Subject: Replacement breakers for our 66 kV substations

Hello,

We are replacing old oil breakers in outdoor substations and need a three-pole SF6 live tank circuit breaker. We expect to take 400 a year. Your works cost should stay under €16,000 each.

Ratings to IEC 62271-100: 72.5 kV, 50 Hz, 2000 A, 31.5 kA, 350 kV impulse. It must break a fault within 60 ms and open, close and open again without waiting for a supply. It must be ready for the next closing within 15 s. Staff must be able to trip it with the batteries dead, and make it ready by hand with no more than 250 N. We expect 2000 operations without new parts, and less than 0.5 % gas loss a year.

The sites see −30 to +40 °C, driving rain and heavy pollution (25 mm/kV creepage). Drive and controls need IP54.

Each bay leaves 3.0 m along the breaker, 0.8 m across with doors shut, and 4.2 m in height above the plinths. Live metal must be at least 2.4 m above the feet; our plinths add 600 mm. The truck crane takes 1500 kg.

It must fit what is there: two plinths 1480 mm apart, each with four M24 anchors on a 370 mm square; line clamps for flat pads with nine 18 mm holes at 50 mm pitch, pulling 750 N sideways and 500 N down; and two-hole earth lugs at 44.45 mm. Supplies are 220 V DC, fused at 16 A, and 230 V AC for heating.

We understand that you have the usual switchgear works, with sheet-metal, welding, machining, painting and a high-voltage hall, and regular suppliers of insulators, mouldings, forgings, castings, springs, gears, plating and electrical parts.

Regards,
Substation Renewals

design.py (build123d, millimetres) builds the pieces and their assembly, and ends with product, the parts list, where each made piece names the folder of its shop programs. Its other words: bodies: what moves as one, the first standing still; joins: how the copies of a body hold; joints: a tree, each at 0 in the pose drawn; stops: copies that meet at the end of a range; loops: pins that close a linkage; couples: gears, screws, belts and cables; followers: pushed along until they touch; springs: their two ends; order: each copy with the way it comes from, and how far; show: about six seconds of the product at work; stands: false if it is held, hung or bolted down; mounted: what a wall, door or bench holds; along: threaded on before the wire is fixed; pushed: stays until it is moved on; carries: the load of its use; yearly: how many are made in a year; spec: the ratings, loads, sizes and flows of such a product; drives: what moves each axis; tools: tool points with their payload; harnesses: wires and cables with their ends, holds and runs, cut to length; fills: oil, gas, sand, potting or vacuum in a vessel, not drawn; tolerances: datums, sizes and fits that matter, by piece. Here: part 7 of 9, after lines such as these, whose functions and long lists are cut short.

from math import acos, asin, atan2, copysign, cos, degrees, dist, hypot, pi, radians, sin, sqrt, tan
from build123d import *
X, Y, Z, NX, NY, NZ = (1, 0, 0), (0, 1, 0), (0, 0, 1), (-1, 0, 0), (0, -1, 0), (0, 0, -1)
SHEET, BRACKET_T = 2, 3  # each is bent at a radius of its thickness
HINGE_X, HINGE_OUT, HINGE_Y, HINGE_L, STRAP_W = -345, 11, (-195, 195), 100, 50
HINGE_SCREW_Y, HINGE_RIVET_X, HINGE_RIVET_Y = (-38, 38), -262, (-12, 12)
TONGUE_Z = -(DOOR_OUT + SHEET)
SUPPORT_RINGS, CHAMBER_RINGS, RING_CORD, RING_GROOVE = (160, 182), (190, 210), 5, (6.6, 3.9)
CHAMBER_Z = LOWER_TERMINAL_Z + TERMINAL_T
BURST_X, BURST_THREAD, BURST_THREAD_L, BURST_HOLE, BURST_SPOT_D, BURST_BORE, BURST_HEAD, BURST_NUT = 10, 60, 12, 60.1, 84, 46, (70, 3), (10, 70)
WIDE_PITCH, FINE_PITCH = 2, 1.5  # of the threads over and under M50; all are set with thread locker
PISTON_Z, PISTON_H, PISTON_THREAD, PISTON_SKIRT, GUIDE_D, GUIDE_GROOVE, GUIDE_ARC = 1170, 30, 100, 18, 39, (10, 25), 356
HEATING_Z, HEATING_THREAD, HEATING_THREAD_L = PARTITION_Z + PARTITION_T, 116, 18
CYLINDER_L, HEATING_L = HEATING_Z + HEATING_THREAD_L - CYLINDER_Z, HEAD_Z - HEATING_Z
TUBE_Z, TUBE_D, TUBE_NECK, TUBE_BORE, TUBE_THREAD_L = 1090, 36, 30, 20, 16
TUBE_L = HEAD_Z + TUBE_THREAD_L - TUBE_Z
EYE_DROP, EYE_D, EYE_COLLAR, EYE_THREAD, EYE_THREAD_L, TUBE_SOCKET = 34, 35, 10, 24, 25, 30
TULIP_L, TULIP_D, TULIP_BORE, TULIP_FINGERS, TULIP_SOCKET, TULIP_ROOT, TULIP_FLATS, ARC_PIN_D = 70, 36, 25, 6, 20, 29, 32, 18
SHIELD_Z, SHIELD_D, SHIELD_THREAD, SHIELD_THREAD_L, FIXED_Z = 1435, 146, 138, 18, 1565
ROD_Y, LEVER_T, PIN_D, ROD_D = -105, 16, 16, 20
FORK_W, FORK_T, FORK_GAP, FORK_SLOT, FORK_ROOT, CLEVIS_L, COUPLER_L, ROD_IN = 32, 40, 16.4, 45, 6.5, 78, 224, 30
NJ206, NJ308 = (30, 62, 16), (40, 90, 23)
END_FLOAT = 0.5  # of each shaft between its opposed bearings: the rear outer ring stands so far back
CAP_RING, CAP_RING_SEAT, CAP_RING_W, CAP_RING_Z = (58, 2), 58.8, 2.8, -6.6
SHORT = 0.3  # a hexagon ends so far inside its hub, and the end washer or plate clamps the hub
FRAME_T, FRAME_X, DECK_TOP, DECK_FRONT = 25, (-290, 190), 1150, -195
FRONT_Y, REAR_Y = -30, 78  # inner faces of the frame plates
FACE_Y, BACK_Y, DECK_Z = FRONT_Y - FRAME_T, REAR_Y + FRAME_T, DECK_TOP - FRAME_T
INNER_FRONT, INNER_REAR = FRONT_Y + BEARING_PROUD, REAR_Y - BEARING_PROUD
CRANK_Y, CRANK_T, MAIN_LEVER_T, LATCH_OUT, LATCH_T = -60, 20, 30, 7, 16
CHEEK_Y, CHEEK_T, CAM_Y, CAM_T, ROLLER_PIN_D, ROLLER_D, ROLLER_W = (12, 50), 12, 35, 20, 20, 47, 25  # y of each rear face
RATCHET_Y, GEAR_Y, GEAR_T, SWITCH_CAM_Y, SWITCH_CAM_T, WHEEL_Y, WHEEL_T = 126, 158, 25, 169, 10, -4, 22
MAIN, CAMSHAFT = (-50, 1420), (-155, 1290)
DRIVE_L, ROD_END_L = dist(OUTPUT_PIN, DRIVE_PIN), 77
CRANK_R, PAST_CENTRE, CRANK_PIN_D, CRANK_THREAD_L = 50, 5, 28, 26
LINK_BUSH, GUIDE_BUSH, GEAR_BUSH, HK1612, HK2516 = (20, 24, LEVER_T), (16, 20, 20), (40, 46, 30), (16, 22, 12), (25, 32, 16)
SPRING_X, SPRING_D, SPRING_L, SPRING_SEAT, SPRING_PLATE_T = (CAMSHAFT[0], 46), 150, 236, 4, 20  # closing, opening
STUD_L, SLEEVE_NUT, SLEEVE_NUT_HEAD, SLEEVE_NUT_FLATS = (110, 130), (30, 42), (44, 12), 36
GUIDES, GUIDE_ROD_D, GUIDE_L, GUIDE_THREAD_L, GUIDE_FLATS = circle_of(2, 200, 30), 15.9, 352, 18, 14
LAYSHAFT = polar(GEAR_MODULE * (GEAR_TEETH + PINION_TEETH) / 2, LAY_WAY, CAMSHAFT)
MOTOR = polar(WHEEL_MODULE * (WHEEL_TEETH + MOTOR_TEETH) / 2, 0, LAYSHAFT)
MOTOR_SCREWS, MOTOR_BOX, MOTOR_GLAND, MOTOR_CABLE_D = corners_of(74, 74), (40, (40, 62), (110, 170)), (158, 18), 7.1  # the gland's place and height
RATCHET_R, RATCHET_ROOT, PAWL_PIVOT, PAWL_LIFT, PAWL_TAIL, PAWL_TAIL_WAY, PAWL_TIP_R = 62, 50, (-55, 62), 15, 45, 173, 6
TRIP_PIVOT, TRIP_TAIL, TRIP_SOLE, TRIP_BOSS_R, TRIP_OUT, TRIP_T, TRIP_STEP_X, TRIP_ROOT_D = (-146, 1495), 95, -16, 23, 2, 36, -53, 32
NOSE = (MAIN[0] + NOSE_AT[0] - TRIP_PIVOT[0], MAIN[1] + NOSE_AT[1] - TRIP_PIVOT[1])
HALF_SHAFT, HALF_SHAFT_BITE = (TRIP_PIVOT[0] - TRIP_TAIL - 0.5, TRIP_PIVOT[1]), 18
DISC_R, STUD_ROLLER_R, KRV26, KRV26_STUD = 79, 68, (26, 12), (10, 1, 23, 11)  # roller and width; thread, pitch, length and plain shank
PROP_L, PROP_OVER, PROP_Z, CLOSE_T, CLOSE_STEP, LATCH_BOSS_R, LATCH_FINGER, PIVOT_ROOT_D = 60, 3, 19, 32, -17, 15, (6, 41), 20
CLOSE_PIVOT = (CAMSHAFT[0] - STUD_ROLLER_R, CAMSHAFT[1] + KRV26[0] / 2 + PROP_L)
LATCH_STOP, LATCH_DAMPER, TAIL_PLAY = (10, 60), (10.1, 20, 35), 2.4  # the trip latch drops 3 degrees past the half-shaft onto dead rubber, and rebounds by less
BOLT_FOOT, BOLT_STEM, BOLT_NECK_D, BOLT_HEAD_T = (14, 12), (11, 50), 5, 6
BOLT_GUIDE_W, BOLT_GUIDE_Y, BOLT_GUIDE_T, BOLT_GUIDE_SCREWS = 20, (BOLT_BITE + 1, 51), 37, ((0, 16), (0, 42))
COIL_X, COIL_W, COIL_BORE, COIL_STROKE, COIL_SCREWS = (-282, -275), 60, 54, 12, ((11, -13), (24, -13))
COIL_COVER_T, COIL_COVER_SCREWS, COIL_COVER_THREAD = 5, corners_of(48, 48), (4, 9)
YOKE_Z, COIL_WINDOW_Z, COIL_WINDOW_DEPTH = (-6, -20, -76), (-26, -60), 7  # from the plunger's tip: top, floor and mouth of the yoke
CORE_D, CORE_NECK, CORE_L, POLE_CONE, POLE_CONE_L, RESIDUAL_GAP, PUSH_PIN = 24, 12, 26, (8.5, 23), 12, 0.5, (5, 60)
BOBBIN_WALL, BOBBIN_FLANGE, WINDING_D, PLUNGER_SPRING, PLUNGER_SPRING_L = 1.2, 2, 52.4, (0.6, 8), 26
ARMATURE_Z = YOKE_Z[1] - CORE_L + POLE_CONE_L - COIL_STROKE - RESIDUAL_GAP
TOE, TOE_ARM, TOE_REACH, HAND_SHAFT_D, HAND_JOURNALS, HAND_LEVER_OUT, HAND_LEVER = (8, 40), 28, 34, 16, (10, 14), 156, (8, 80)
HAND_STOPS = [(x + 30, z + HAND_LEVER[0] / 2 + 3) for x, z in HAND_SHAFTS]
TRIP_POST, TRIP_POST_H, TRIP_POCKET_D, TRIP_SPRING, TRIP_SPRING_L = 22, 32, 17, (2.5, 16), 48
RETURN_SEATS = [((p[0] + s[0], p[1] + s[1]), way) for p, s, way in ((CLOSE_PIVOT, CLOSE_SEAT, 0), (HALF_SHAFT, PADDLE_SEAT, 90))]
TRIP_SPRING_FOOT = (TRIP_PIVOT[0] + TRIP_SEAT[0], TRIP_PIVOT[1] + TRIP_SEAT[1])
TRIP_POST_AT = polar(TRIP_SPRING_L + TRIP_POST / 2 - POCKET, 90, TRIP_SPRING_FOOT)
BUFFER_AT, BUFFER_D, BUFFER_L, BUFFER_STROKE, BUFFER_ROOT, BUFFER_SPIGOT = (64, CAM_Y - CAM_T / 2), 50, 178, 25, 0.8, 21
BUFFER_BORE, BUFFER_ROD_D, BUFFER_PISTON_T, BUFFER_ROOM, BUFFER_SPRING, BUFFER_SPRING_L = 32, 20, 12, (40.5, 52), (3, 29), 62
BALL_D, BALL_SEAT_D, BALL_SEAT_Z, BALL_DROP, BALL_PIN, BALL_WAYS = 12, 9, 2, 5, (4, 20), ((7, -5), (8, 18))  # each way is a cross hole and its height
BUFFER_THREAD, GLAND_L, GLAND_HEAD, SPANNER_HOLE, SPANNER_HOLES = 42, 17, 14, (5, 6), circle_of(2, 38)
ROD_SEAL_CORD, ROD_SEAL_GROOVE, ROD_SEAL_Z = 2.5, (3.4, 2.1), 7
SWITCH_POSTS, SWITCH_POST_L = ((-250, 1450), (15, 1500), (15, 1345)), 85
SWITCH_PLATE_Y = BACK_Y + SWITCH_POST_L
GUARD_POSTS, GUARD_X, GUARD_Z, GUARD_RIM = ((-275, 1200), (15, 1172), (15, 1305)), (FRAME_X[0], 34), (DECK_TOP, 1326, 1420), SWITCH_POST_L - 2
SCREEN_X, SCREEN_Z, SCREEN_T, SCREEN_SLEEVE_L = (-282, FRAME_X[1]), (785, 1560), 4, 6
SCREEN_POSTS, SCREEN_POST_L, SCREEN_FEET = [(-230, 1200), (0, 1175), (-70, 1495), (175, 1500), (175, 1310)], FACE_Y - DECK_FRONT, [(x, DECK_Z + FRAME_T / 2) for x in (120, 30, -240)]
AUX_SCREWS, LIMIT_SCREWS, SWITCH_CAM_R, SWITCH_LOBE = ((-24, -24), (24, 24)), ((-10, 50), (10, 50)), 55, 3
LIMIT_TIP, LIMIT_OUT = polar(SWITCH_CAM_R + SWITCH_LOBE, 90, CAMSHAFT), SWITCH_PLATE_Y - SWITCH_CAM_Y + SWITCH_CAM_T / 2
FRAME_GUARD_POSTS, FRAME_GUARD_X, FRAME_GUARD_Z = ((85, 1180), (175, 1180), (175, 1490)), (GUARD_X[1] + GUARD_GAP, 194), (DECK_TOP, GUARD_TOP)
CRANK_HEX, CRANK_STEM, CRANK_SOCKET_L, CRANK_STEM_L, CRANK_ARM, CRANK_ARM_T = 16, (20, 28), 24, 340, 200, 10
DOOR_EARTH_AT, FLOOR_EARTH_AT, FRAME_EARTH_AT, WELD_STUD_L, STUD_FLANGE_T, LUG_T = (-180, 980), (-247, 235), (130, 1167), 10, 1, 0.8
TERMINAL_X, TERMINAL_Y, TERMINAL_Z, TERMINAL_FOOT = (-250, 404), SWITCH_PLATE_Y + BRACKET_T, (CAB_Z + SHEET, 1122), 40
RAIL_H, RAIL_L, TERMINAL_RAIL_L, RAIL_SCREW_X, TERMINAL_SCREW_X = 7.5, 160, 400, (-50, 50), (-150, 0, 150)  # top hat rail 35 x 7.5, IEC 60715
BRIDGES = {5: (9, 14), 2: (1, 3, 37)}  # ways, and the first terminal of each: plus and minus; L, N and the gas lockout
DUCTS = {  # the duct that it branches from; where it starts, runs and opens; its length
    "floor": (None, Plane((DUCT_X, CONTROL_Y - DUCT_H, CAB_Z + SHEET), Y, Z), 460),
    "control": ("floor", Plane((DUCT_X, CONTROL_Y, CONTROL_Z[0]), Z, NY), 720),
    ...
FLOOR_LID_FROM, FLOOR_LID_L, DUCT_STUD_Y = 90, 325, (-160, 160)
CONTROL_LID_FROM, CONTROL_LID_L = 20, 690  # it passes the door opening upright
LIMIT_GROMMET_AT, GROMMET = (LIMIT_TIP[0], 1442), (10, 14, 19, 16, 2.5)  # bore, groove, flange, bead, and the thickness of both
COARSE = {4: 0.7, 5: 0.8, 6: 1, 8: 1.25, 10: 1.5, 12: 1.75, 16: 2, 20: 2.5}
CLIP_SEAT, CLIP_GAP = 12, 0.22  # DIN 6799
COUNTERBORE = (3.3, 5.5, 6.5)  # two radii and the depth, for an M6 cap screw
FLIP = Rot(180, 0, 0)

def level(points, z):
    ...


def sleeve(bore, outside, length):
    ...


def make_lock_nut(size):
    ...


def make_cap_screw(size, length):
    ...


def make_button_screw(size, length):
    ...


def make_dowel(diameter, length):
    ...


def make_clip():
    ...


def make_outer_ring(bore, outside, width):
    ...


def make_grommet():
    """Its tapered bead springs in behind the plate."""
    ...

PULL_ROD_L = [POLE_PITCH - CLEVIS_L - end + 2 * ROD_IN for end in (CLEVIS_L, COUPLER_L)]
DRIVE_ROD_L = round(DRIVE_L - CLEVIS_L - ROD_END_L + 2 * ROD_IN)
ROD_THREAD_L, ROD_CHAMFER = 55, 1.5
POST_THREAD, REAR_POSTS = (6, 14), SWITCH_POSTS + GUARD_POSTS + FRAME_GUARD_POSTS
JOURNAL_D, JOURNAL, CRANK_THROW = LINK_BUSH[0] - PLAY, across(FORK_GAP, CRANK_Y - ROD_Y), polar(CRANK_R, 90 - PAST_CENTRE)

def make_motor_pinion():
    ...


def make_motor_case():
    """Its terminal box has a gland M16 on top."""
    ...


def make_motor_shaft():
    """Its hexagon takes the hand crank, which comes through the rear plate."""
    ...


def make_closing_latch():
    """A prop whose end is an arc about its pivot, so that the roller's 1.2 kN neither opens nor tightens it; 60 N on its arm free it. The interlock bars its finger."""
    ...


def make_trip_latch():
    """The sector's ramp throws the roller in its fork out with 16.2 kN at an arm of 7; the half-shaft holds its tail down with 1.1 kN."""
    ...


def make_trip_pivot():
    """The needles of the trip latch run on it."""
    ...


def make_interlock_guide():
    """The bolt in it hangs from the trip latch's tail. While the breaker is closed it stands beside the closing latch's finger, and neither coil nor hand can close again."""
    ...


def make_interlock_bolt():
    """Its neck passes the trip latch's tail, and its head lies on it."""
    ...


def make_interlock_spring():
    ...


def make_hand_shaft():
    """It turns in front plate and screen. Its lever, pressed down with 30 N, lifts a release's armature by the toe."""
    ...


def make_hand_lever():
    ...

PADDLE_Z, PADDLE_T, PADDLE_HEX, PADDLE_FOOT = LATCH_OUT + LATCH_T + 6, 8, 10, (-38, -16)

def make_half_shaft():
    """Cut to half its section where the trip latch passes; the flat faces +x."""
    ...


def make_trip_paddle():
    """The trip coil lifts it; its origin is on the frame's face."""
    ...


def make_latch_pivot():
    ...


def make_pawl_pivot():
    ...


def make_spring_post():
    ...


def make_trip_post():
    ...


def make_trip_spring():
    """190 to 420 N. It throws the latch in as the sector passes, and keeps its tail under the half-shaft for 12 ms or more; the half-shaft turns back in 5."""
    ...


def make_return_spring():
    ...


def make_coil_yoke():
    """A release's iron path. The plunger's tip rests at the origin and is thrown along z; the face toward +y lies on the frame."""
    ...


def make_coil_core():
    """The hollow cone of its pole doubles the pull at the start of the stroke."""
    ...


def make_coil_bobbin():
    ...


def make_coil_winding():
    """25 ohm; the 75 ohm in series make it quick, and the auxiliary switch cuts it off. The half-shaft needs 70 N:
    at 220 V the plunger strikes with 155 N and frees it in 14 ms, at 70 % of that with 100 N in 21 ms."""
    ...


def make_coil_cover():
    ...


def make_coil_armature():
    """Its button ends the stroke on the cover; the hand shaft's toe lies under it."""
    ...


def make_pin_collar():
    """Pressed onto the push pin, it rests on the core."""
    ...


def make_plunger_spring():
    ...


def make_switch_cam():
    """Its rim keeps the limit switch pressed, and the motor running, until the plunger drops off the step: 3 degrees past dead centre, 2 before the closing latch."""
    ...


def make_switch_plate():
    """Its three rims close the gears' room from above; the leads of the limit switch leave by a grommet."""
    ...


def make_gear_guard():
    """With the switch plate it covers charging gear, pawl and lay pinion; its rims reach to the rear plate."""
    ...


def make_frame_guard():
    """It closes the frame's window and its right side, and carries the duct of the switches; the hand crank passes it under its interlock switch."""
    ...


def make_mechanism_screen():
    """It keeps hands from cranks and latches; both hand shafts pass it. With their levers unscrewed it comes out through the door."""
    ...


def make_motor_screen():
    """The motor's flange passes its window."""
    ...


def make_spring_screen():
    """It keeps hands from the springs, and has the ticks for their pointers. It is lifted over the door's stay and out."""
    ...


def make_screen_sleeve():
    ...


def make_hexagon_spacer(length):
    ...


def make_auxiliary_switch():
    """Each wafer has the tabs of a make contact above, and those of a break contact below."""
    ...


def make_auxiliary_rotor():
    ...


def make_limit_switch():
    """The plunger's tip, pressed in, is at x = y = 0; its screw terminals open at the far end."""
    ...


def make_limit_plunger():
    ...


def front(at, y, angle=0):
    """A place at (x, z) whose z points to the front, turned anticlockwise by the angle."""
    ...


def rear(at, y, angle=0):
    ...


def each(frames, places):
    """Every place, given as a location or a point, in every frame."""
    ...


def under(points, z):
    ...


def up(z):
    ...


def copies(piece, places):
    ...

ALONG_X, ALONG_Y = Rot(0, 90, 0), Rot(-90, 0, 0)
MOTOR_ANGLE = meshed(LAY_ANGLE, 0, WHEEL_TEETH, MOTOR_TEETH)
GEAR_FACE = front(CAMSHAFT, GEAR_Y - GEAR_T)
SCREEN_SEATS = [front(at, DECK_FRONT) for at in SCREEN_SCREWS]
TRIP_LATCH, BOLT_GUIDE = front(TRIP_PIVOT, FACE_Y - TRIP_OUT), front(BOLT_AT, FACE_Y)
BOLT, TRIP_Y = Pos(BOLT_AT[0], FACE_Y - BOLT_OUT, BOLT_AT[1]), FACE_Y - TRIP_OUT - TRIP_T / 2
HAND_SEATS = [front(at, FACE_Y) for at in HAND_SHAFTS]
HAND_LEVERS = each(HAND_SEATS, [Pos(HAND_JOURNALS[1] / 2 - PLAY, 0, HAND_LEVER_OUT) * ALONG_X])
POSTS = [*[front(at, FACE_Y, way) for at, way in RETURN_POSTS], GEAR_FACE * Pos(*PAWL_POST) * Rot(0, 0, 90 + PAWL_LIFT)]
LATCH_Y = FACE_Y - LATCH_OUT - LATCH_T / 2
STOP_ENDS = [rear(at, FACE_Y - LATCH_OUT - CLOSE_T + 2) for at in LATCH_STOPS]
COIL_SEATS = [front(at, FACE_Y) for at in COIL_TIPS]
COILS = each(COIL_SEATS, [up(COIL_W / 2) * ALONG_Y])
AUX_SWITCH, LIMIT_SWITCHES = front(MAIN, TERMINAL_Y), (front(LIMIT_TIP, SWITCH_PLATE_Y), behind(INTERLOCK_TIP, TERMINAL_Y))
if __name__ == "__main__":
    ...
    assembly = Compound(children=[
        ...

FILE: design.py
        rear(LAYSHAFT, INNER_REAR + END_FLOAT) * make_outer_ring(*NJ206),  # Lay bearing outer-1
        front(MOTOR, FACE_Y) * make_motor_case(),  # Motor case-1
        front(MOTOR, FACE_Y, MOTOR_ANGLE) * make_motor_shaft(),  # Motor shaft-1
        front(MOTOR, WHEEL_Y + 1, MOTOR_ANGLE) * make_motor_pinion(),  # Motor pinion-1
        *copies(make_cap_screw(6, 25), each([front(MOTOR, FACE_Y)], level(MOTOR_SCREWS, 10))),  # Motor screw

        front(CLOSE_PIVOT, FACE_Y) * make_latch_pivot(),  # Latch pivot-1
        GEAR_FACE * Pos(*PAWL_PIVOT) * make_pawl_pivot(),  # Pawl pivot-1
        front(TRIP_PIVOT, FACE_Y) * make_trip_pivot(),  # Trip pivot-1
        *copies(make_dowel(*LATCH_STOP), STOP_ENDS),  # Latch stop
        STOP_ENDS[1] * sleeve(*LATCH_DAMPER),  # Latch damper-1
        *copies(make_clip(), each([front(CLOSE_PIVOT, FACE_Y - LATCH_OUT - CLOSE_T), GEAR_FACE * Pos(*PAWL_PIVOT, LATCH_OUT + LATCH_T), rear(HALF_SHAFT, FRONT_Y)], [up(CLIP_GAP)])),  # Latch clip
        front(CLOSE_PIVOT, FACE_Y - LATCH_OUT) * make_closing_latch(),  # Closing latch-1
        TRIP_LATCH * make_trip_latch(),  # Trip latch-1
        *copies(sleeve(*HK2516), each([TRIP_LATCH], [up(0.5), up(TRIP_T - HK2516[2] - 0.5)])),  # Latch bearing
        TRIP_LATCH * Pos(*NOSE, 0.5) * make_dowel(ROLLER_PIN_D, TRIP_T - 1),  # Latch roller pin-1
        front(TRIP_POST_AT, FACE_Y, 90) * make_trip_post(),  # Trip post-1
        front(TRIP_POST_AT, FACE_Y - TRIP_POST_H + COUNTERBORE[2]) * make_cap_screw(6, 40),  # Trip post screw-1
        front(TRIP_SPRING_FOOT, TRIP_Y, 90) * ALONG_X * make_trip_spring(),  # Trip spring-1
        BOLT_GUIDE * make_interlock_guide(),  # Interlock guide-1
        *copies(make_cap_screw(6, 35), each([BOLT_GUIDE], under(BOLT_GUIDE_SCREWS, -FRAME_T))),  # Interlock screw
        BOLT * make_interlock_bolt(),  # Interlock bolt-1
        BOLT * up(BOLT_FOOT[1]) * make_interlock_spring(),  # Interlock spring-1
        *copies(make_hand_shaft(), HAND_SEATS),  # Hand shaft
        *copies(make_dowel(*TOE), each(HAND_SEATS, [Pos(-TOE_REACH, 0, COIL_W / 2) * ALONG_X])),  # Hand toe
        HAND_LEVERS[0] * make_hand_lever(),  # Close lever-1
        HAND_LEVERS[1] * make_hand_lever(),  # Trip lever-1
        *copies(make_cap_screw(6, 20), [rear(at, DECK_FRONT) for at in HAND_STOPS]),  # Lever stop screw
        *copies(make_lock_nut(6), [front(at, DECK_FRONT - SCREEN_T) for at in HAND_STOPS]),  # Lever stop nut
        *copies(sleeve(*HK1612), [rear(HALF_SHAFT, FACE_Y), front(HALF_SHAFT, FRONT_Y)]),  # Half-shaft bearing
        front(HALF_SHAFT, FACE_Y, HALF_SHAFT_BITE) * make_half_shaft(),  # Half shaft-1
        front(HALF_SHAFT, FACE_Y) * make_trip_paddle(),  # Trip paddle-1
        front(HALF_SHAFT, FACE_Y - PADDLE_Z - PADDLE_T) * make_lock_nut(8),  # Paddle nut-1
        *copies(make_spring_post(), POSTS),  # Spring post
        *copies(make_cap_screw(6, 30), each(POSTS, [up(LATCH_OUT + LATCH_T - COUNTERBORE[2])])),  # Post screw
        *copies(make_return_spring(), [front(at, LATCH_Y, way) * ALONG_X for at, way in RETURN_SEATS]),  # Return spring
        *copies(make_coil_yoke(), COILS),  # Coil yoke
        *copies(make_coil_core(), COILS),  # Coil core
        *copies(make_coil_bobbin(), COILS),  # Coil bobbin
        *copies(make_coil_winding(), each(COILS, [up(YOKE_Z[2] + BOBBIN_FLANGE)])),  # Coil winding
        *copies(make_coil_cover(), each(COILS, [up(YOKE_Z[2] - COIL_COVER_T)])),  # Coil cover
        *copies(make_cap_screw(4, 12), each(COILS, under(COIL_COVER_SCREWS, YOKE_Z[2] - COIL_COVER_T))),  # Coil cover screw
        *copies(make_coil_armature(), COILS),  # Coil armature
        *copies(make_dowel(*PUSH_PIN), each(COILS, [FLIP])),  # Push pin
        *copies(make_pin_collar(), each(COILS, [up(YOKE_Z[0])])),  # Pin collar
        *copies(make_plunger_spring(), each(COILS, [up(ARMATURE_Z)])),  # Plunger spring
        *copies(make_cap_screw(5, 70), each(COIL_SEATS, level(COIL_SCREWS, COIL_W))),  # Coil screw
        front(CAMSHAFT, SWITCH_CAM_Y) * make_switch_cam(),  # Switch cam-1
        *copies(make_hexagon_spacer(SWITCH_POST_L), [rear(at, BACK_Y) for at in REAR_POSTS]),  # Switch post
        front((0, 0), SWITCH_PLATE_Y + SHEET) * make_gear_guard(),  # Gear guard-1
        front((0, 0), TERMINAL_Y) * make_frame_guard(),  # Frame guard-1
        *copies(make_cap_screw(6, 12), [*[rear(at, SWITCH_PLATE_Y + SHEET) for at in GUARD_POSTS], *[rear(at, TERMINAL_Y) for at in FRAME_GUARD_POSTS]]),  # Guard screw
        front((0, 0), SWITCH_PLATE_Y + BRACKET_T) * make_switch_plate(),  # Switch plate-1
        *copies(make_cap_screw(6, 12), [rear(at, SWITCH_PLATE_Y + BRACKET_T) for at in SWITCH_POSTS]),  # Switch plate screw
        AUX_SWITCH * make_auxiliary_switch(),  # Auxiliary switch-1
        AUX_SWITCH * make_auxiliary_rotor(),  # Auxiliary rotor-1
        rear(LIMIT_GROMMET_AT, SWITCH_PLATE_Y) * make_grommet(),  # Grommet-1
        *copies(make_limit_switch(), LIMIT_SWITCHES),  # Limit switch
        *copies(make_limit_plunger(), each(LIMIT_SWITCHES, [Pos(0, -SWITCH_LOBE, LIMIT_OUT) * ALONG_Y])),  # Limit plunger
        *copies(make_hexagon_spacer(SCREEN_POST_L), [front(at, FACE_Y) for at in SCREEN_POSTS]),  # Screen post
        front((0, 0), DECK_FRONT) * make_mechanism_screen(),  # Mechanism screen-1
        front((0, 0), DECK_FRONT) * make_motor_screen(),  # Motor screen-1
        front((0, 0), DECK_FRONT) * make_spring_screen(),  # Spring screen-1
        *copies(make_screen_sleeve(), SCREEN_SEATS),  # Screen sleeve
        *copies(make_button_screw(6, 16), each(SCREEN_SEATS, [up(SCREEN_SLEEVE_L)])),  # Screen screw
        *copies(make_cap_screw(5, 12), [*each([front(MAIN, SWITCH_PLATE_Y)], AUX_SCREWS), *each(LIMIT_SWITCHES, under(LIMIT_SCREWS, -BRACKET_T))]),  # Switch screw
    ])


# ======== Pieces, motion and order of assembly


def some(name, *numbers):
    return [f"{name}-{k}" for k in numbers]


def run(name, first, last):
    return some(name, *range(first, last + 1))


def single(*names, number=1):
    return [f"{name}-{number}" for name in names]


def share(name, unit, count):
    """The copies in pole, door or coil 1, 2 or 3 of a piece of which each has so many."""
    return run(name, count * (unit - 1) + 1, count * unit)


def thread(male, size, pitch, start, end):
    """A thread between two heights on the piece's axis, or between two points."""
    ends = [list(p) if isinstance(p, tuple) else [0, 0, p] for p in (start, end)]
    return {"male": male, "d": size, "pitch": pitch, "from": ends[0], "to": ends[1]}


def made(material, finish, *names, **more):
    return {name: {"folder": name.lower().replace(" ", "_"), "material": material, "finish": finish, **more} for name in names}


def standard(size, *names, finish="stainless steel"):
    return {name: {"bought": size, "finish": finish} for name in names}


def bought(what, material, finish, grams, *threads):
    return {"bought": what, "material": material, "finish": finish, "grams": grams, **({"threads": list(threads)} if threads else {})}


def rod_threads(length, last=COARSE[ROD_D]):
    return [thread(True, ROD_D, COARSE[ROD_D], 0, ROD_THREAD_L), thread(True, ROD_D, last, length - ROD_THREAD_L, length)]


def pin_thread(x, y):
    return thread(True, 16, COARSE[16], (x, y, JOURNAL[1] + 2 * COARSE[16]), (x, y, JOURNAL[1] + CRANK_THREAD_L))


def fork_thread(side, length):
    return thread(False, ROD_D, 2.5, (side * length, 0, 0), (side * (length - ROD_IN - 3), 0, 0))


GALVANISED, CABINET_GREY, CASTING_GREY, GLAZE, EARTH_COLOUR = "zinc steel", "#bcc7c6 paint", "#c6c6c1 paint", "#2b1d1a plastic", "#a9b82f plastic"
MOTOR_NAME = "gear motor 220 V DC 750 W, 120 rpm, 40 N m"
HINGE_NAME = "cabinet strap hinge 100, stop at 120 degrees"
LOCK_NAME = "quarter-turn lock with keyed L handle"
SWING_NAME = "quarter-turn lock with flat keyed swing handle"
PANEL_SWITCHES = (("Selector switch", "Selector knob", "selector switch 22 mm, local/remote, with detents, 1 NO + 1 NC, 220 V DC", "black"),
                  ("Close switch", "Close button", "push button 22 mm, red, spring return, 1 NO, 220 V DC", "red"),
                  ("Trip switch", "Trip button", "push button 22 mm, green, spring return, 1 NO, 220 V DC", "green"))
BACKSTOP_NAME = "one-way ball bearing CSK30, 30 x 62 x 16"
POLE_BEARING_NAME = "cylindrical roller bearing NJ 206 C4, 30 x 62 x 16"  # static rating 36 kN; keeps some play when the aluminium shrinks onto it at -30 C
LAY_BEARING_NAME = "cylindrical roller bearing NJ 206, 30 x 62 x 16"  # beside the overhung pinion, 10 kN; the one-way bearing at the far end has 3
MAIN_BEARING_NAME = "cylindrical roller bearing NJ 308, 40 x 90 x 23"
AUX_NAME = "rotary auxiliary switch, 6 NO + 6 NC, 220 V DC 5 A"
LIMIT_NAME = "snap-action plunger limit switch, 1 NO + 2 NC, 220 V DC"  # on the cam: NO for the motor, NC for closing coil and lamp; at the hand crank: NC

PIECES = {
    **made("mild steel S235", GALVANISED, "Foot plate", "Leg", "Head plate", "Beam", "Beam end", "Hanger plate", "Pipe bracket", "Door stay", "Crank stem", "Crank arm",
           "Crosshead tube", "Crosshead flange"),
    **made("galvanised steel DX51D", GALVANISED, "Outer bottom sheet", "Left bottom sheet", "Right bottom sheet", "Control plate", "Terminal plate", "Switch plate",
           "Gear guard", "Frame guard"),
    **made("rubber EPDM", "#3d4341 plastic", "Access cover", "Window ring", "Door window seal"),
    **made("acrylic", "clear", "Window pane", "Door pane"),
    **made("PC", "clear", "Mechanism screen", "Motor screen", "Spring screen"),
    **made("steel DC01", CABINET_GREY, "Roof", "Front wall", "Rear wall", "Left wall", "Right wall", "Floor", "Side cover", "Front door", "Rear door", "Stay rail", "Stay bracket"),

    **made("mild steel S235", CABINET_GREY, "Door collar", "Side collar"),
    **made("foam", "black rubber", "Door gasket", "Side gasket", "Roof gasket", "Hanger gasket", "Base gasket"),
    **made("rubber EPDM", "black rubber", "Shutter gasket"),
    **made("stainless steel 304", "stainless steel", "Rating plate", "Diagram plate", "Check valve plate", "Relief valve plate", "Shutter lid"),
    **made("copper ETP", "tin", "Earth bar", "Earth clamp"),
    **made("porcelain", GLAZE, "Support porcelain", "Chamber porcelain"),
    **made("cement", "#8c8c86 plastic", "Support cement", "Chamber cement"),
    **made("aluminium A356", CASTING_GREY, "Crank housing"),
    **made("aluminium A356", CASTING_GREY, "Support flange", "Chamber flange", "Top cap"),
    **made("aluminium 6101-T6", "silver", "Lower terminal", "Upper terminal", "Pin bridge"),
    **made("aluminium 6061-T6", "aluminium", "Seal cap", "Blind cap", "Partition", "Guide disc", "Manifold", "Flag block", "Interlock guide"),
    **made("aluminium 7075-T6", "aluminium", "Rod fork"),
    **made("aluminium 3003-H14", "aluminium", "Sieve basket"),
    **made("pultruded GRP", "#c9b96a plastic", "Insulating rod"),
    **made("aluminium A356", "silver", "Piston support", threads=[thread(False, PISTON_THREAD, WIDE_PITCH, PISTON_Z - CHAMBER_Z, PISTON_Z - CHAMBER_Z - PISTON_SKIRT - WIDE_PITCH)]),
    **made("aluminium 6101-T6", "silver", "Piston", threads=[thread(True, PISTON_THREAD, WIDE_PITCH, -2 * WIDE_PITCH, -PISTON_SKIRT)]),
    **made("aluminium 6101-T6", "silver", "Puffer cylinder", threads=[thread(False, HEATING_THREAD, WIDE_PITCH, CYLINDER_L, CYLINDER_L - HEATING_THREAD_L)]),
    **made("aluminium 6101-T6", "silver", "Heating chamber", threads=[thread(True, HEATING_THREAD, WIDE_PITCH, 0, HEATING_THREAD_L - 2 * WIDE_PITCH)]),
    **made("aluminium A356", "silver", "Fixed support", threads=[thread(True, SHIELD_THREAD, WIDE_PITCH, 0, SHIELD_THREAD_L - 2 * WIDE_PITCH)]),
    **made("aluminium 6061-T6", "aluminium", "Shield", threads=[thread(False, SHIELD_THREAD, WIDE_PITCH, FIXED_Z - SHIELD_Z + SHIELD_THREAD_L, FIXED_Z - SHIELD_Z)]),
    **made("copper CuCr1Zr", "silver", "Finger cage", "Contact ring", "Arcing pin"),
    **made("copper CuCr1Zr", "copper", "Tulip", threads=[thread(False, TUBE_NECK, FINE_PITCH, 0, TULIP_SOCKET - 2 * FINE_PITCH)]),
    **made("tungsten-copper contact", "tungsten", "Tulip tip", "Arcing tip"),
    **made("PTFE", "white plastic", "Main nozzle", "Auxiliary nozzle"),
    **made("alloy steel 42CrMo4", "nickel", "Actuating tube",
           threads=[thread(False, EYE_THREAD, FINE_PITCH, SHORT, TUBE_SOCKET - 2 * FINE_PITCH), thread(True, TUBE_NECK, FINE_PITCH, TUBE_L, TUBE_L - TUBE_THREAD_L - 4)]),
    **made("alloy steel 42CrMo4", "nickel", "Tube eye", threads=[thread(True, EYE_THREAD, FINE_PITCH, 2 * FINE_PITCH, EYE_THREAD_L)]),
    **made("alloy steel 42CrMo4", "nickel", "Pole shaft", "Link pin"),
    **made("alloy steel 42CrMo4", "blackened steel", "Main shaft", "Camshaft", "Layshaft", "Latch pivot", "Pawl pivot", "Trip pivot", "Half shaft", "Gear sleeve", "Inner lever"),
    **made("alloy steel 42CrMo4", "blackened steel", "Crank pin", threads=[pin_thread(0, 0)]),
    **made("alloy steel 42CrMo4", "blackened steel", "Crank disc", threads=[pin_thread(*CRANK_THROW)]),
    **made("alloy steel 42CrMo4", "blackened steel", "Closing cam", "Main lever", "Ratchet", "Pawl", "Closing latch", "Trip latch",
           "Charging gear", "Lay wheel", "Lay pinion", "Motor pinion"),
    **made("steel C45", "blackened steel", "Pole spacer", "Main spacer", "Flywheel"),
    **made("case-hardening steel 16MnCr5", "steel", "Sprag hub", "Sprag race"),
    **made("steel C45", GALVANISED, "Sleeve nut"),
    **made("acetal (POM)", "white plastic", "Crosshead", "Rod shutter"),
    **made("free-cutting steel 11SMnPb30", GALVANISED, "Hand shaft"),
    **made("structural steel S355", GALVANISED, "Outer lever", "Bell crank", "Roller cheek", "Closing link", "Opening link", "Spring plate", "End washer",
           "End plate", "Crank plate", "Trip paddle", "Spring post", "Trip post", "Switch cam", "Crank socket"),
    **made("alloy steel 42CrMo4", GALVANISED, "Clevis", threads=[fork_thread(1, CLEVIS_L)]),
    **made("alloy steel 42CrMo4", GALVANISED, "Rod coupler", threads=[fork_thread(1, COUPLER_L), fork_thread(-1, CLEVIS_L)]),
    **made("steel C45", GALVANISED, "Left pull rod", threads=rod_threads(PULL_ROD_L[0])),
    **made("steel C45", GALVANISED, "Right pull rod", threads=rod_threads(PULL_ROD_L[1])),
    **made("steel C45", GALVANISED, "Drive rod", threads=rod_threads(DRIVE_ROD_L, FINE_PITCH)),
    **made("steel C45", "nickel", "Guide rod", threads=[thread(True, 12, COARSE[12], 2 * COARSE[12], GUIDE_THREAD_L)]),
    **made("steel DC01", "#8f2a24 paint", "Position flag"),
    **made("steel DC01", "#2f7d4a paint", "Relay bracket"),
    **made("copper", "copper", "Left gas pipe", "Middle gas pipe", "Right gas pipe"),
    **made("structural steel S355", "dark grey paint", "Front plate", "Rear plate"),
    **made("structural steel S355", "dark grey paint", "Spring deck",
           threads=[thread(False, 12, 1.75, (x + dx, ROD_Y + dy, 0), (x + dx, ROD_Y + dy, FRAME_T)) for x in SPRING_X for dx, dy in GUIDES]),
    **made("spring steel", "black paint", "Closing spring", "Opening spring"),
    **made("stainless steel 304", "stainless steel", "Return spring", "Pawl spring", "Relief spring", "Plunger spring", "Interlock spring"),
    **made("steel DC01", "#d9a514 paint", "Spring pointer"),
    **made("mild steel S235", "nickel", "Coil yoke", "Coil cover"),
    **made("free-cutting steel 11SMnPb30", "nickel", "Coil core", "Coil armature"),
    **made("phenolic laminate", "brown plastic", "Coil bobbin"),
    **made("copper winding", "copper", "Coil winding"),
    **made("brass C360", "brass", "Pin collar", "Interlock bolt"),
    **made("steel C45", "blackened steel", "Buffer cylinder", threads=[thread(False, BUFFER_THREAD, FINE_PITCH, BUFFER_L, BUFFER_L - GLAND_L)]),
    **made("bronze CuSn12", "bronze", "Buffer gland", threads=[thread(True, BUFFER_THREAD, FINE_PITCH, -2 * FINE_PITCH, -GLAND_L)]),
    **made("alloy steel 42CrMo4", "steel", "Buffer piston", "Buffer liner"),
    **made("spring steel", "steel", "Buffer spring", "Trip spring"),

    **standard("ISO4017 M16x25", "Leg bolt"),
    **standard("ISO4017 M16x55", "Base bolt"),
    **standard("ISO4017 M16x20", "Cap plug"),
    **standard("ISO4017 M12x20", "Hanger bolt"),
    **standard("ISO4017 M12x40", "Foot flange bolt"),
    **standard("ISO4017 M12x65", "Middle flange bolt"),
    **standard("ISO4017 M12x60", "Top flange bolt"),
    **standard("ISO4017 M10x55", "Earth bolt"),
    **standard("ISO4017 M10x25", "End bolt"),
    **standard("ISO4017 M8x20", "Bracket bolt"),
    **standard("ISO4017 M8x16", "Manifold bolt"),
    **standard("ISO4762 M12x45", "Frame screw", "Deck screw", finish=GALVANISED),
    **standard("ISO4762 M8x20", "Race screw", finish="blackened steel"),  # class 10.9
    **standard("ISO10642 M8x30", "Crank plate screw", finish="blackened steel"),  # class 10.9, set with thread locker
    **standard("ISO4035 M10x1", "Stud roller nut", finish=GALVANISED),  # set with thread locker
    **standard("ISO4762 M8x25", "Bearing cap screw"),
    **standard("ISO4762 M8x35", "Piston support screw"),
    **standard("ISO4762 M8x40", "Fixed support screw"),
    **standard("ISO4762 M6x12", "Switch plate screw", "Guard screw"),
    **standard("ISO4762 M6x20", "Cabinet screw", "Contact ring screw", "Stay screw", "End plate screw", "Crosshead screw", "Lever stop screw"),
    **standard("ISO4762 M6x25", "Motor screw"),
    **standard("ISO7380 M6x16", "Screen screw"),
    **standard("ISO4762 M6x30", "Post screw"),
    **standard("ISO4762 M6x35", "Interlock screw", "Cage screw"),
    **standard("ISO4762 M6x40", "Trip post screw"),
    **standard("ISO4762 M6x8", "Earth screw"),
    **standard("ISO4762 M5x8", "Flag screw", "Rail screw", "Duct screw", "Saddle screw", "Tie mount screw"),
    **standard("ISO4762 M5x10", "Hinge screw", "Pointer screw"),
    **standard("ISO4762 M5x12", "Switch screw"),
    **standard("ISO4762 M5x70", "Coil screw"),
    **standard("ISO4762 M4x12", "Coil cover screw"),
    **standard("ISO7380 M6x10", "Bottom screw"),
    **standard("ISO7380 M6x12", "Cover screw"),
    **standard("ISO7380 M5x16", "Shutter screw"),
    **standard("ISO7380 M5x10", "Tongue screw"),
    **standard("ISO4026 M6x8", "Flag set screw"),
    **standard(f"ROD M20x{STUD_L[0]}", "Closing stud", finish=GALVANISED),
    **standard(f"ROD M20x{STUD_L[1]}", "Opening stud", finish=GALVANISED),
    **standard("ISO4035 M20", "Rod locknut", "Plate locknut", finish=GALVANISED),
    **standard("ISO4035 M20x1.5", "Rod end locknut", finish=GALVANISED),
    **standard("ISO4032 M16", "Eye nut", "Base nut"),
    **standard("ISO7040 M16", "Crank nut"),
    **standard("ISO7040 M8", "Paddle nut"),
    **standard("ISO7040 M6", "Stay nut", "Lever stop nut"),
    **standard("ISO4032 M12", "Arcing pin nut", "Guide nut"),
    **standard("ISO4032 M10", "Earth nut"),
    **standard("ISO4032 M8", "Bracket nut"),
    **standard("ISO4032 M6", "Panel nut", "Stud nut"),
    **standard("ISO7089 M16", "Leg washer", "Base washer", "Crank washer"),
    **standard("ISO7089 M12", "Hanger washer", "Flange washer", "Guide washer"),
    **standard("ISO7089 M10", "Earth washer"),
    **standard("ISO7089 M6", "Stay washer"),
    **standard("DIN137 M6", "Stay wave washer", "End plate washer"),
    **standard("DIN6799 12", "Link clip", "Latch clip"),
    **standard("ISO2338 5x60", "Push pin"),
    **standard("ISO2338 4x20", "Ball pin", finish="steel"),
    **standard("ISO2338 8x40", "Hand toe"),
    **standard("ISO2338 10x60", "Latch stop", finish="steel"),
    **standard("ISO2338 20x35", "Latch roller pin", finish="steel"),
    **standard(f"BALL {BALL_D}", "Buffer ball", finish="steel"),
    **standard("ISO2338 8x35", "Fork dowel", finish="steel"),
    **standard("ISO2338 10x20", "Terminal dowel"),
    **standard("ISO2338 10x30", "Frame dowel", finish="steel"),
    **standard("ISO2338 16x45", "Stop pin", finish="steel"),
    **standard("ISO2338 20x50", "Roller pin", finish="steel"),
    **standard("RIVET 3x3", "Plate rivet"),
    **standard("RIVET 5x4", "Hinge rivet"),
    **standard("STANDOFF M6x26", "Cover standoff"),
    **standard("STUD M6x16", "Panel stud"),
    **standard(f"ORING {SUPPORT_RINGS[0]}x{RING_CORD}", "Inner support O-ring", finish="black rubber"),
    **standard(f"ORING {SUPPORT_RINGS[1]}x{RING_CORD}", "Outer support O-ring", finish="black rubber"),
    **standard(f"ORING {CHAMBER_RINGS[0]}x{RING_CORD}", "Inner chamber O-ring", finish="black rubber"),
    **standard(f"ORING {CHAMBER_RINGS[1]}x{RING_CORD}", "Outer chamber O-ring", finish="black rubber"),
    **standard(f"ORING {CAP_RING[0]}x{CAP_RING[1]}", "Cap O-ring", finish="black rubber"),
    **standard(f"ORING {BUFFER_ROD_D}x{ROD_SEAL_CORD}", "Buffer O-ring", finish="black rubber"),

    "Eye bolt": bought("lifting eye bolt DIN 580 M16", "steel", GALVANISED, 280, thread(True, 16, 2, 0, -27)),
    "Riser gland": bought("cable gland M20 x 1.5, long thread", "brass", "nickel", 55, thread(True, 20, 1.5, 0, -18)),
    "Cable gland": bought("cable gland M25 x 1.5", "brass", "nickel", 70, thread(True, 25, 1.5, 0, -10)),
    "Breather": bought("breather and drain plug M25 x 1.5", "PA6", "grey plastic", 15, thread(True, 25, 1.5, 0, -10)),
    "Gland nut": bought("gland locknut M25 x 1.5", "brass", "nickel", 12, thread(False, 25, 1.5, 0, 5)),
    "Hinge base": bought(HINGE_NAME, "stainless steel", "stainless steel", 210, *[thread(False, 5, 0.8, (0, HINGE_OUT, z), (0, HINGE_OUT - 10, z)) for z in HINGE_SCREW_Y]),
    "Hinge strap": bought(HINGE_NAME, "stainless steel", "stainless steel", 110),
    "Lock body": bought(LOCK_NAME, "zinc", "chrome", 80, thread(True, 22, 1.5, 0, TONGUE_Z + 4)),
    "Lock handle": bought(LOCK_NAME, "zinc", "chrome", 160, thread(False, 5, 0.8, TONGUE_Z - 3.8, TONGUE_Z + 8)),
    "Swing handle body": bought(SWING_NAME, "zinc", "black paint", 190, thread(True, 22, 1.5, 0, TONGUE_Z + 4)),
    "Swing handle": bought(SWING_NAME, "zinc", "chrome", 130, thread(False, 5, 0.8, TONGUE_Z - 3.8, TONGUE_Z + 8)),
    "Lock nut": bought("lock barrel nut M22 x 1.5", "steel", GALVANISED, 10, thread(False, 22, 1.5, 0, 5)),
    "Lock tongue": bought("straight cam 50 for quarter-turn locks", "steel", GALVANISED, 35),
    "Weld stud": bought("weld stud M6 x 10 with large flange 14 x 1", "steel", "copper", 3, thread(True, 6, 1, 0, WELD_STUD_L)),
    "Tie mount": bought("screw-on cable tie mount for ties to 4.8, M5", "PA6", "black plastic", 1),
    "Tool clip": {**bought("spring tool clip for 28", "spring steel", GALVANISED, 10), "flexible": True},
    "Crank handle": bought("revolving machine handle 25 x 90, M10", "PA6", "black plastic", 85, thread(True, 10, 1.5, 0, -CRANK_ARM_T)),
    "Saddle clip": bought("one-hole saddle clip DIN 72571 for 8", "steel", GALVANISED, 5),
    **{name: bought(f"DIN rail 35 x 7.5, slotted, {length} long", "steel", GALVANISED, 0.32 * length) for name, length in (("Control rail", RAIL_L), ("Terminal rail", TERMINAL_RAIL_L))},
    **{f"{name} duct": bought(f"slotted wiring duct 30 x 40, {DUCTS[duct][2]} long", "PVC", "grey plastic", 0.15 * DUCTS[duct][2])
       for name, duct in (("Relay", "upper"), *[(duct.title(), duct) for duct in ("floor", "control", "button", "corner", "terminal", "switch")])},
    **{f"{name} duct lid": bought(f"lid for wiring duct 30, {length} long", "PVC", "grey plastic", 0.08 * length)
       for name, length in (("Floor", FLOOR_LID_L), ("Control", CONTROL_LID_L), ("Short", DUCTS["upper"][2]), *[(duct.title(), DUCTS[duct][2]) for duct in ("button", "corner", "terminal", "switch")])},
    "Miniature breaker": bought("miniature circuit breaker, 2 poles, 250 V AC/DC 6 A", "PA6", "white plastic", 240),
    "Residual current breaker": bought("residual current circuit breaker with overcurrent trip, 2 poles, 230 V 6 A 30 mA", "PA6", "white plastic", 220),
    "Thermostat": bought("enclosure thermostat 230 V 10 A", "PA6", "light grey plastic", 45),
    "Motor contactor": bought("contactor, 4 poles, 9 A, coil 220 V DC", "PA6", "light grey plastic", 300),
    "Anti-pumping relay": bought("contactor relay, 2 NO + 2 NC, coil 220 V DC", "PA6", "light grey plastic", 290),
    "Lockout relay": bought("contactor relay, 2 NO + 2 NC, coil 220 V DC", "PA6", "light grey plastic", 290),
    **{body: bought(what, "PA6", "black plastic", 45, thread(True, 22, 1.5, 0, -14)) for body, head, what, colour in PANEL_SWITCHES},
    **{head: bought(what, "PA6", f"{colour} plastic", 4) for body, head, what, colour in PANEL_SWITCHES},
    "Button nut": bought("ring nut M22 x 1.5", "PA6", "black plastic", 2, thread(False, 22, 1.5, 0, 5)),
    "Counter": bought("pulse counter 48 x 48, 220 V DC", "ABS", "black plastic", 90),
    **{f"{name} lamp": bought(f"modular LED signal lamp, {colour}, 220 V DC 1 W", "PC", f"{colour} plastic", 60) for name, colour in (("Closed", "red"), ("Open", "green"), ("Charged", "yellow"))},
    "Coil resistor": bought("wirewound resistor in a DIN rail module, 75 ohm 25 W, pulses to 250 J", "PA6", "light grey plastic", 70),
    "Time relay": bought("on-delay time relay for DIN rail, 0.1 to 1 s, 1 NO, 220 V DC", "PA6", "light grey plastic", 110),
    "Service socket": bought("modular socket outlet CEE 7/3, 230 V 16 A", "PC", "light grey plastic", 110),
    "Terminal block": bought("feed-through terminal block 4 mm2, 800 V 32 A", "PA6", "grey plastic", 9),
    "Earth terminal": bought("earth terminal block 4 mm2", "PA6", EARTH_COLOUR, 20),
    **{name: bought(f"plug-in bridge, {ways} ways, pitch 6.2", "copper", "red plastic", ways) for name, ways in zip(("Terminal bridge", "Short terminal bridge"), BRIDGES)},
    "End stop": bought("snap-on end stop for DIN rail", "PA6", "dark grey plastic", 8),
    "Heater": bought("enclosure heater 230 V 100 W with thermal fuse", "aluminium", "aluminium", 500),
    "Cabinet lamp": bought("LED enclosure lamp 230 V 5 W with motion sensor, class II", "PC", "white plastic", 200),
    "Roof spacer": bought("spacer ring 6.4 x 10 x 2", "stainless steel", "stainless steel", 0.7),
    "Hanger spacer": bought("spacer ring 6.4 x 10 x 4", "stainless steel", "stainless steel", 1.5),
    "Frame spacer": bought("spacer ring 13 x 30 x 4", "steel", GALVANISED, 18),
    "Plug seal": bought("polyamide washer 17 x 30 x 3", "PA6", "grey plastic", 1.6),
    "Port seal": bought("sealing washer DIN 7603 12 x 17 x 1.5", "copper", "copper", 1.5),
    "Frame screw seal": bought("bonded sealing washer 12 x 19 x 1.5", "steel", GALVANISED, 2),
    "Fitting seal": bought("sealing washer DIN 7603 20 x 26 x 1.5", "copper", "copper", 3),
    "Gland seal": bought("sealing washer DIN 7603 42 x 49 x 1.5", "copper", "copper", 7),
    "Support washer": bought("conical spring washer DIN 6796 M8", "stainless steel", "stainless steel", 3),
    "Cage washer": bought("conical spring washer DIN 6796 M6", "stainless steel", "stainless steel", 1.4),
    "Arcing pin washer": bought("conical spring washer DIN 6796 M12", "stainless steel", "stainless steel", 12),
    "End lock washer": bought("conical spring lock washer DIN 6796 M10", "stainless steel", "stainless steel", 6),
    "Finger garter": bought("garter spring with hooked ends, wire 1.2, coil 7, free length 225, 69 N as fitted", "stainless steel", "stainless steel", 30),
    "Tulip garter": bought("garter spring with hooked ends, wire 0.7, coil 3.4, free length 82, 27 N as fitted", "stainless steel", "stainless steel", 3),
    "Disc spring": bought("disc spring 55 x 31 x 2", "spring steel", "blackened steel", 25),
    "Shaft packing": bought("V-ring shaft seal packing 30 x 55 x 28", "rubber EPDM", "black rubber", 55),
    "Guide band": {**bought("PTFE guide band 8 x 2, split, for bore 110", "PTFE", "brown plastic", 12), "flexible": True},
    "Disc band": {**bought("PTFE guide band 8 x 2, split, for bore 92", "PTFE", "brown plastic", 10), "flexible": True},
    "Tube guide": {**bought("PTFE guide band 15 x 1.5, split, for rod 36", "PTFE", "brown plastic", 6), "flexible": True},
    "Contact band": {**bought("louvred contact band 12 x 0.4, silvered, 2000 A", "beryllium copper", "silver", 13), "flexible": True},
    **{name: bought("shoulder screw 5 x 5, M4", "stainless steel", "stainless steel", 3, thread(True, 4, 0.7, 0, -7)) for name in ("Valve screw", "Relief stop screw")},
    "Relief screw": bought("shoulder screw 5 x 25, M4", "stainless steel", "stainless steel", 6.5, thread(True, 4, 0.7, 0, -7)),
    "Sieve pack": bought("molecular sieve 13X, bag of 350 g", "zeolite", "beige plastic", 350),
    "Rod end": bought("rod end ISO 12240-4, bore 20, female M20 x 1.5", "steel", GALVANISED, 350, thread(False, ROD_D, FINE_PITCH, (ROD_END_L, 0, 0), (ROD_END_L - 40, 0, 0))),
    "Bursting disc": bought("bulkhead bursting disc with O-ring, M60 x 2, bore 46, 0.9 MPa", "stainless steel", "stainless steel", 235,
                            thread(True, BURST_THREAD, WIDE_PITCH, 0, BURST_THREAD_L)),
    "Bursting disc nut": bought("bulkhead nut M60 x 2", "stainless steel", "stainless steel", 110, thread(False, BURST_THREAD, WIDE_PITCH, 0, BURST_NUT[0])),
    "Pipe union": bought("compression union for 8 mm pipe, M12 x 1.5", "brass", "brass", 35, thread(True, 12, 1.5, 0, -10)),
    "Pole coupling": bought("self-sealing elbow coupling for 8 mm pipe, M12 x 1.5", "brass", "brass", 130, thread(True, 12, 1.5, 0, -12)),
    "Fill valve": bought("self-closing SF6 fill valve DN8 with cap, M20 x 1.5", "brass", "brass", 260, thread(True, 20, 1.5, 0, -12)),
    "Density relay": bought("SF6 density relay, dial 100, alarm 0.35 and lockout 0.33 MPa, M20 x 1.5, with M12 power socket", "stainless steel", "stainless steel", 1100, thread(True, 20, 1.5, 0, -12)),
    "Pole bearing inner": bought(POLE_BEARING_NAME, "steel", "steel", 65),
    "Pole bearing outer": bought(POLE_BEARING_NAME, "steel", "steel", 135),
    "Lay bearing inner": bought(LAY_BEARING_NAME, "steel", "steel", 65),
    "Lay bearing outer": bought(LAY_BEARING_NAME, "steel", "steel", 135),
    "Main bearing inner": bought(MAIN_BEARING_NAME, "steel", "steel", 170),
    "Main bearing outer": bought(MAIN_BEARING_NAME, "steel", "steel", 500),
    "Roller": bought("yoke track roller NATV20, 20 x 47 x 25", "steel", "steel", 250),
    "Stud roller": bought("stud track roller KRV26, 26 x 12, M10 x 1", "steel", "steel", 60, thread(True, *KRV26_STUD[:2], -KRV26_STUD[3], -KRV26_STUD[2])),
    "Sprag cage": bought("sprag cage freewheel DC8729A, 87.29 x 103.96 x 16, 1250 N m, peak 2500, with drag clips", "steel", "steel", 190),
    "Gudgeon pin": bought("hardened and ground pin 16 f7 x 80", "steel", "steel", 125),
    **{f"{name} lever": bought(f"gear lever handle 8 x 80, M6, with {colour} ball knob", "steel", f"{colour} plastic", 35, thread(True, 6, 1, 0, -10))
       for name, colour in (("Close", "red"), ("Trip", "green"))},
    "Grommet": bought("cable grommet, bore 10, for a hole of 14 in 3 mm sheet", "rubber EPDM", "black rubber", 1.5),
    "Link bush": bought("aluminium bronze bush 20 x 24 x 16", "bronze", "bronze", 18),
    "Guide bush": bought("bronze bush 16 x 20 x 20", "bronze", "bronze", 19),
    "Half-shaft bearing": bought("drawn cup needle bearing HK1612, 16 x 22 x 12", "steel", "steel", 12),
    "Latch bearing": bought("drawn cup needle bearing HK2516, 25 x 32 x 16", "steel", "steel", 27),
    "Latch damper": bought("damping bush, butyl rubber 80 Shore A, 10 x 20 x 35", "rubber", "black rubber", 10),
    "Gear bush": bought("bronze bush 40 x 46 x 30", "bronze", "bronze", 100),
    "Lay shim": bought("support washer 30 x 40 x 2", "steel", "steel", 9),
    "Backstop inner": bought(BACKSTOP_NAME, "steel", "steel", 70),
    "Backstop outer": bought(BACKSTOP_NAME, "steel", "steel", 140),
    "Motor case": bought(MOTOR_NAME, "aluminium", "#5b7f92 paint", 5200),
    "Motor shaft": bought(MOTOR_NAME, "steel", "steel", 240),
    "Screen sleeve": bought("flanged spacer sleeve 6.2 x 8 x 4, flange 14 x 2", "stainless steel", "stainless steel", 2.6),
    **{name: bought(f"hexagon spacer M6 x {length}, male and female", "steel", GALVANISED, grams, thread(True, 6, 1, 0, -10), thread(False, 6, 1, length, length - POST_THREAD[1]))
       for name, length, grams in (("Switch post", SWITCH_POST_L, 90), ("Screen post", SCREEN_POST_L, 160))},
    "Auxiliary switch": bought(AUX_NAME, "PA6", "light grey plastic", 420, *[thread(False, 5, 0.8, (x, y, 0), (x, y, -11)) for x, y in AUX_SCREWS]),
    "Auxiliary rotor": bought(AUX_NAME, "steel", "steel", 50),
    "Limit switch": bought(LIMIT_NAME, "PA6", "black plastic", 70, *[thread(False, 5, 0.8, (x, y, 0), (x, y, 11)) for x, y in LIMIT_SCREWS]),
    "Limit plunger": bought(LIMIT_NAME, "steel", "steel", 6),
}

POLES = {1: "A", 2: "B", 3: "C"}
SHAFT_END, END_PLATE = ("End washer", "End lock washer", "End bolt"), {"End plate": 1, "End plate washer": 2, "End plate screw": 2}
PLUNGERS, DOOR_SIDES = {1: "closing plunger", 2: "trip plunger"}, {1: "front", 2: "rear"}
HAND_NAMES = {1: "Close lever", 2: "Trip lever"}
ON_DOOR = ("Door gasket", "Stay bracket", "Weld stud", "Stud nut")
STAY_PIVOT = ("Stay screw", "Stay washer", "Stay wave washer", "Stay nut")
CRANK_PARTS = ("Crank socket", "Crank stem", "Crank arm", "Crank handle")
HANDLES = (("upper handle", "front door", "Lock body-1", "Lock handle-1"), ("lower handle", "front door", "Lock body-2", "Lock handle-2"),
           ("rear handle", "rear door", "Swing handle body-1", "Swing handle-1"))


def point(at, y):
    return [at[0], y, at[1]]


def spot(frame, *at):
    return list((frame * Pos(*at)).position)


def hinge(name, on, at, axis, **more):
    return {"name": name, "type": "hinge", "on": on, "moves": name, "at": at, "axis": axis, **more}


def slide(name, at, on="frame", **more):
    return {"name": name, "type": "slide", "on": on, "moves": name, "at": at, "axis": Z, **more}


def valves(kind, lift):
    return {f"{kind} valve {pole}": lift for pole in POLES.values()}


def put(names, way=None, travel=None, **more):
    return {"put": [names] if isinstance(names, str) else names, **({"from": way, "travel": travel} if way else {}), **more}


def group(name, *steps):
    return {"group": name, "steps": list(steps)}


def joined(how, names, others):
    """Each copy with the one other copy, or with its partner in a list."""
    return [[name, other, how] for name, other in zip(names, [others] * len(names) if isinstance(others, str) else others)]


def end_plate(k):
    return [copy for name, count in END_PLATE.items() for copy in share(name, k, count)]


def plate_copies(k):
    return [*single("Spring plate", "Sleeve nut", "Plate locknut", "Spring pointer", number=k), *single("Clevis", "Rod locknut", number=k + 3), *share("Guide bush", k, 2), *share("Pointer screw", k, 2)]


def pole_bodies(k):
    lever = ("Outer lever-1", "Bell crank-1", "Outer lever-2")[k - 1]
    return {
        f"pole shaft {POLES[k]}": [*single("Pole shaft", "Inner lever", *SHAFT_END, number=k), lever, *share("Pole spacer", k, 2), *share("Pole bearing inner", k, 2)],
        f"insulating rod {POLES[k]}": [f"Insulating rod-{k}", *[copy for name in ("Rod fork", "Fork dowel", "Link pin", "Link clip") for copy in share(name, k, 2)]],
        f"contact {POLES[k]}": [*single("Actuating tube", "Tube eye", "Guide disc", "Disc band", "Partition", "Puffer cylinder", "Heating chamber", "Tulip", "Auxiliary nozzle", "Main nozzle", "Contact ring", number=k),
                                *share("Tulip tip", k, 6), *share("Tulip garter", k, 3), *share("Contact ring screw", k, 6), *share("Valve screw", k, 6)[3:]],
        f"refill valve {POLES[k]}": [f"Check valve plate-{2 * k - 1}"],
        f"transfer valve {POLES[k]}": [f"Check valve plate-{2 * k}"],
        f"relief valve {POLES[k]}": [f"Relief valve plate-{k}"],
    }


BODIES = {
    "frame": ["Beam-1"],
    **pole_bodies(1), **pole_bodies(2), **pole_bodies(3),
    "pull rod": [*single("Left pull rod", "Right pull rod"), *run("Clevis", 1, 2), *some("Rod locknut", 1, 2, 6, 7), *run("Link pin", 7, 9), *run("Link clip", 7, 9), *run("Flag screw", 1, 2),
                 *single("Rod coupler", "Flag block", "Position flag", "Flag set screw")],
    "drive rod": ["Drive rod-1", "Rod end-1", "Clevis-3", "Rod locknut-3", "Rod end locknut-1", "Link pin-10", "Link clip-10"],
    "rod shutter": ["Rod shutter-1"],
    "main shaft": [*single("Main shaft", "Main lever", "Auxiliary rotor"), *single(*SHAFT_END, number=4),
                   *[copy for name in ("Roller cheek", "Main spacer", "Roller", "Roller pin", "Main bearing inner") for copy in run(name, 1, 2)],
                   *run("Crank pin", 1, 2), *run("Crank washer", 2, 3), *run("Crank nut", 2, 3)],
    "camshaft": [*single("Camshaft", "Closing cam", "Flywheel", "Sprag hub", "Crank disc", "Stud roller", "Stud roller nut", "Crank plate", "Crank washer", "Crank nut", "Ratchet", "Gear sleeve", "Switch cam"),
                 *run("Main bearing inner", 3, 4), *run("Crank plate screw", 1, 3), *end_plate(1)],
    "closing link": ["Closing link-1", "Link bush-1"],
    "opening link": ["Opening link-1", "Link bush-2"],
    "closing plate": [*plate_copies(1), *single("Closing stud", "Crosshead", "Gudgeon pin")],
    "opening plate": [*plate_copies(2), "Opening stud-1", "Link pin-11", "Link clip-11"],
    "charging gear": ["Charging gear-1", "Gear bush-1", "Pawl pivot-1", "Latch clip-2", "Spring post-3", "Post screw-3", "Pawl spring-1"],
    "pawl": ["Pawl-1"],
    "layshaft": [*single("Layshaft", "Lay pinion", "Lay wheel", "Lay shim", "Lay bearing inner", "Backstop inner"), *end_plate(2)],
    "motor": ["Motor shaft-1", "Motor pinion-1"],
    "closing latch": ["Closing latch-1"],
    "trip latch": ["Trip latch-1", "Roller-3", "Latch roller pin-1", *run("Latch bearing", 1, 2)],
    "interlock bolt": ["Interlock bolt-1"],
    **{name.lower(): [f"{name}-1", *single("Hand shaft", "Hand toe", number=k)] for k, name in HAND_NAMES.items()},
    "half shaft": single("Half shaft", "Trip paddle", "Paddle nut"),
    **{name: single("Coil armature", "Push pin", "Pin collar", number=k) for k, name in PLUNGERS.items()},
    "buffer": ["Buffer piston-1", "Ball pin-1"],
    "buffer valve": ["Buffer ball-1"],
    "limit plunger": ["Limit plunger-1"],
    "interlock plunger": ["Limit plunger-2"],
    **{head.lower(): [f"{head}-1"] for body, head, *_ in PANEL_SWITCHES},
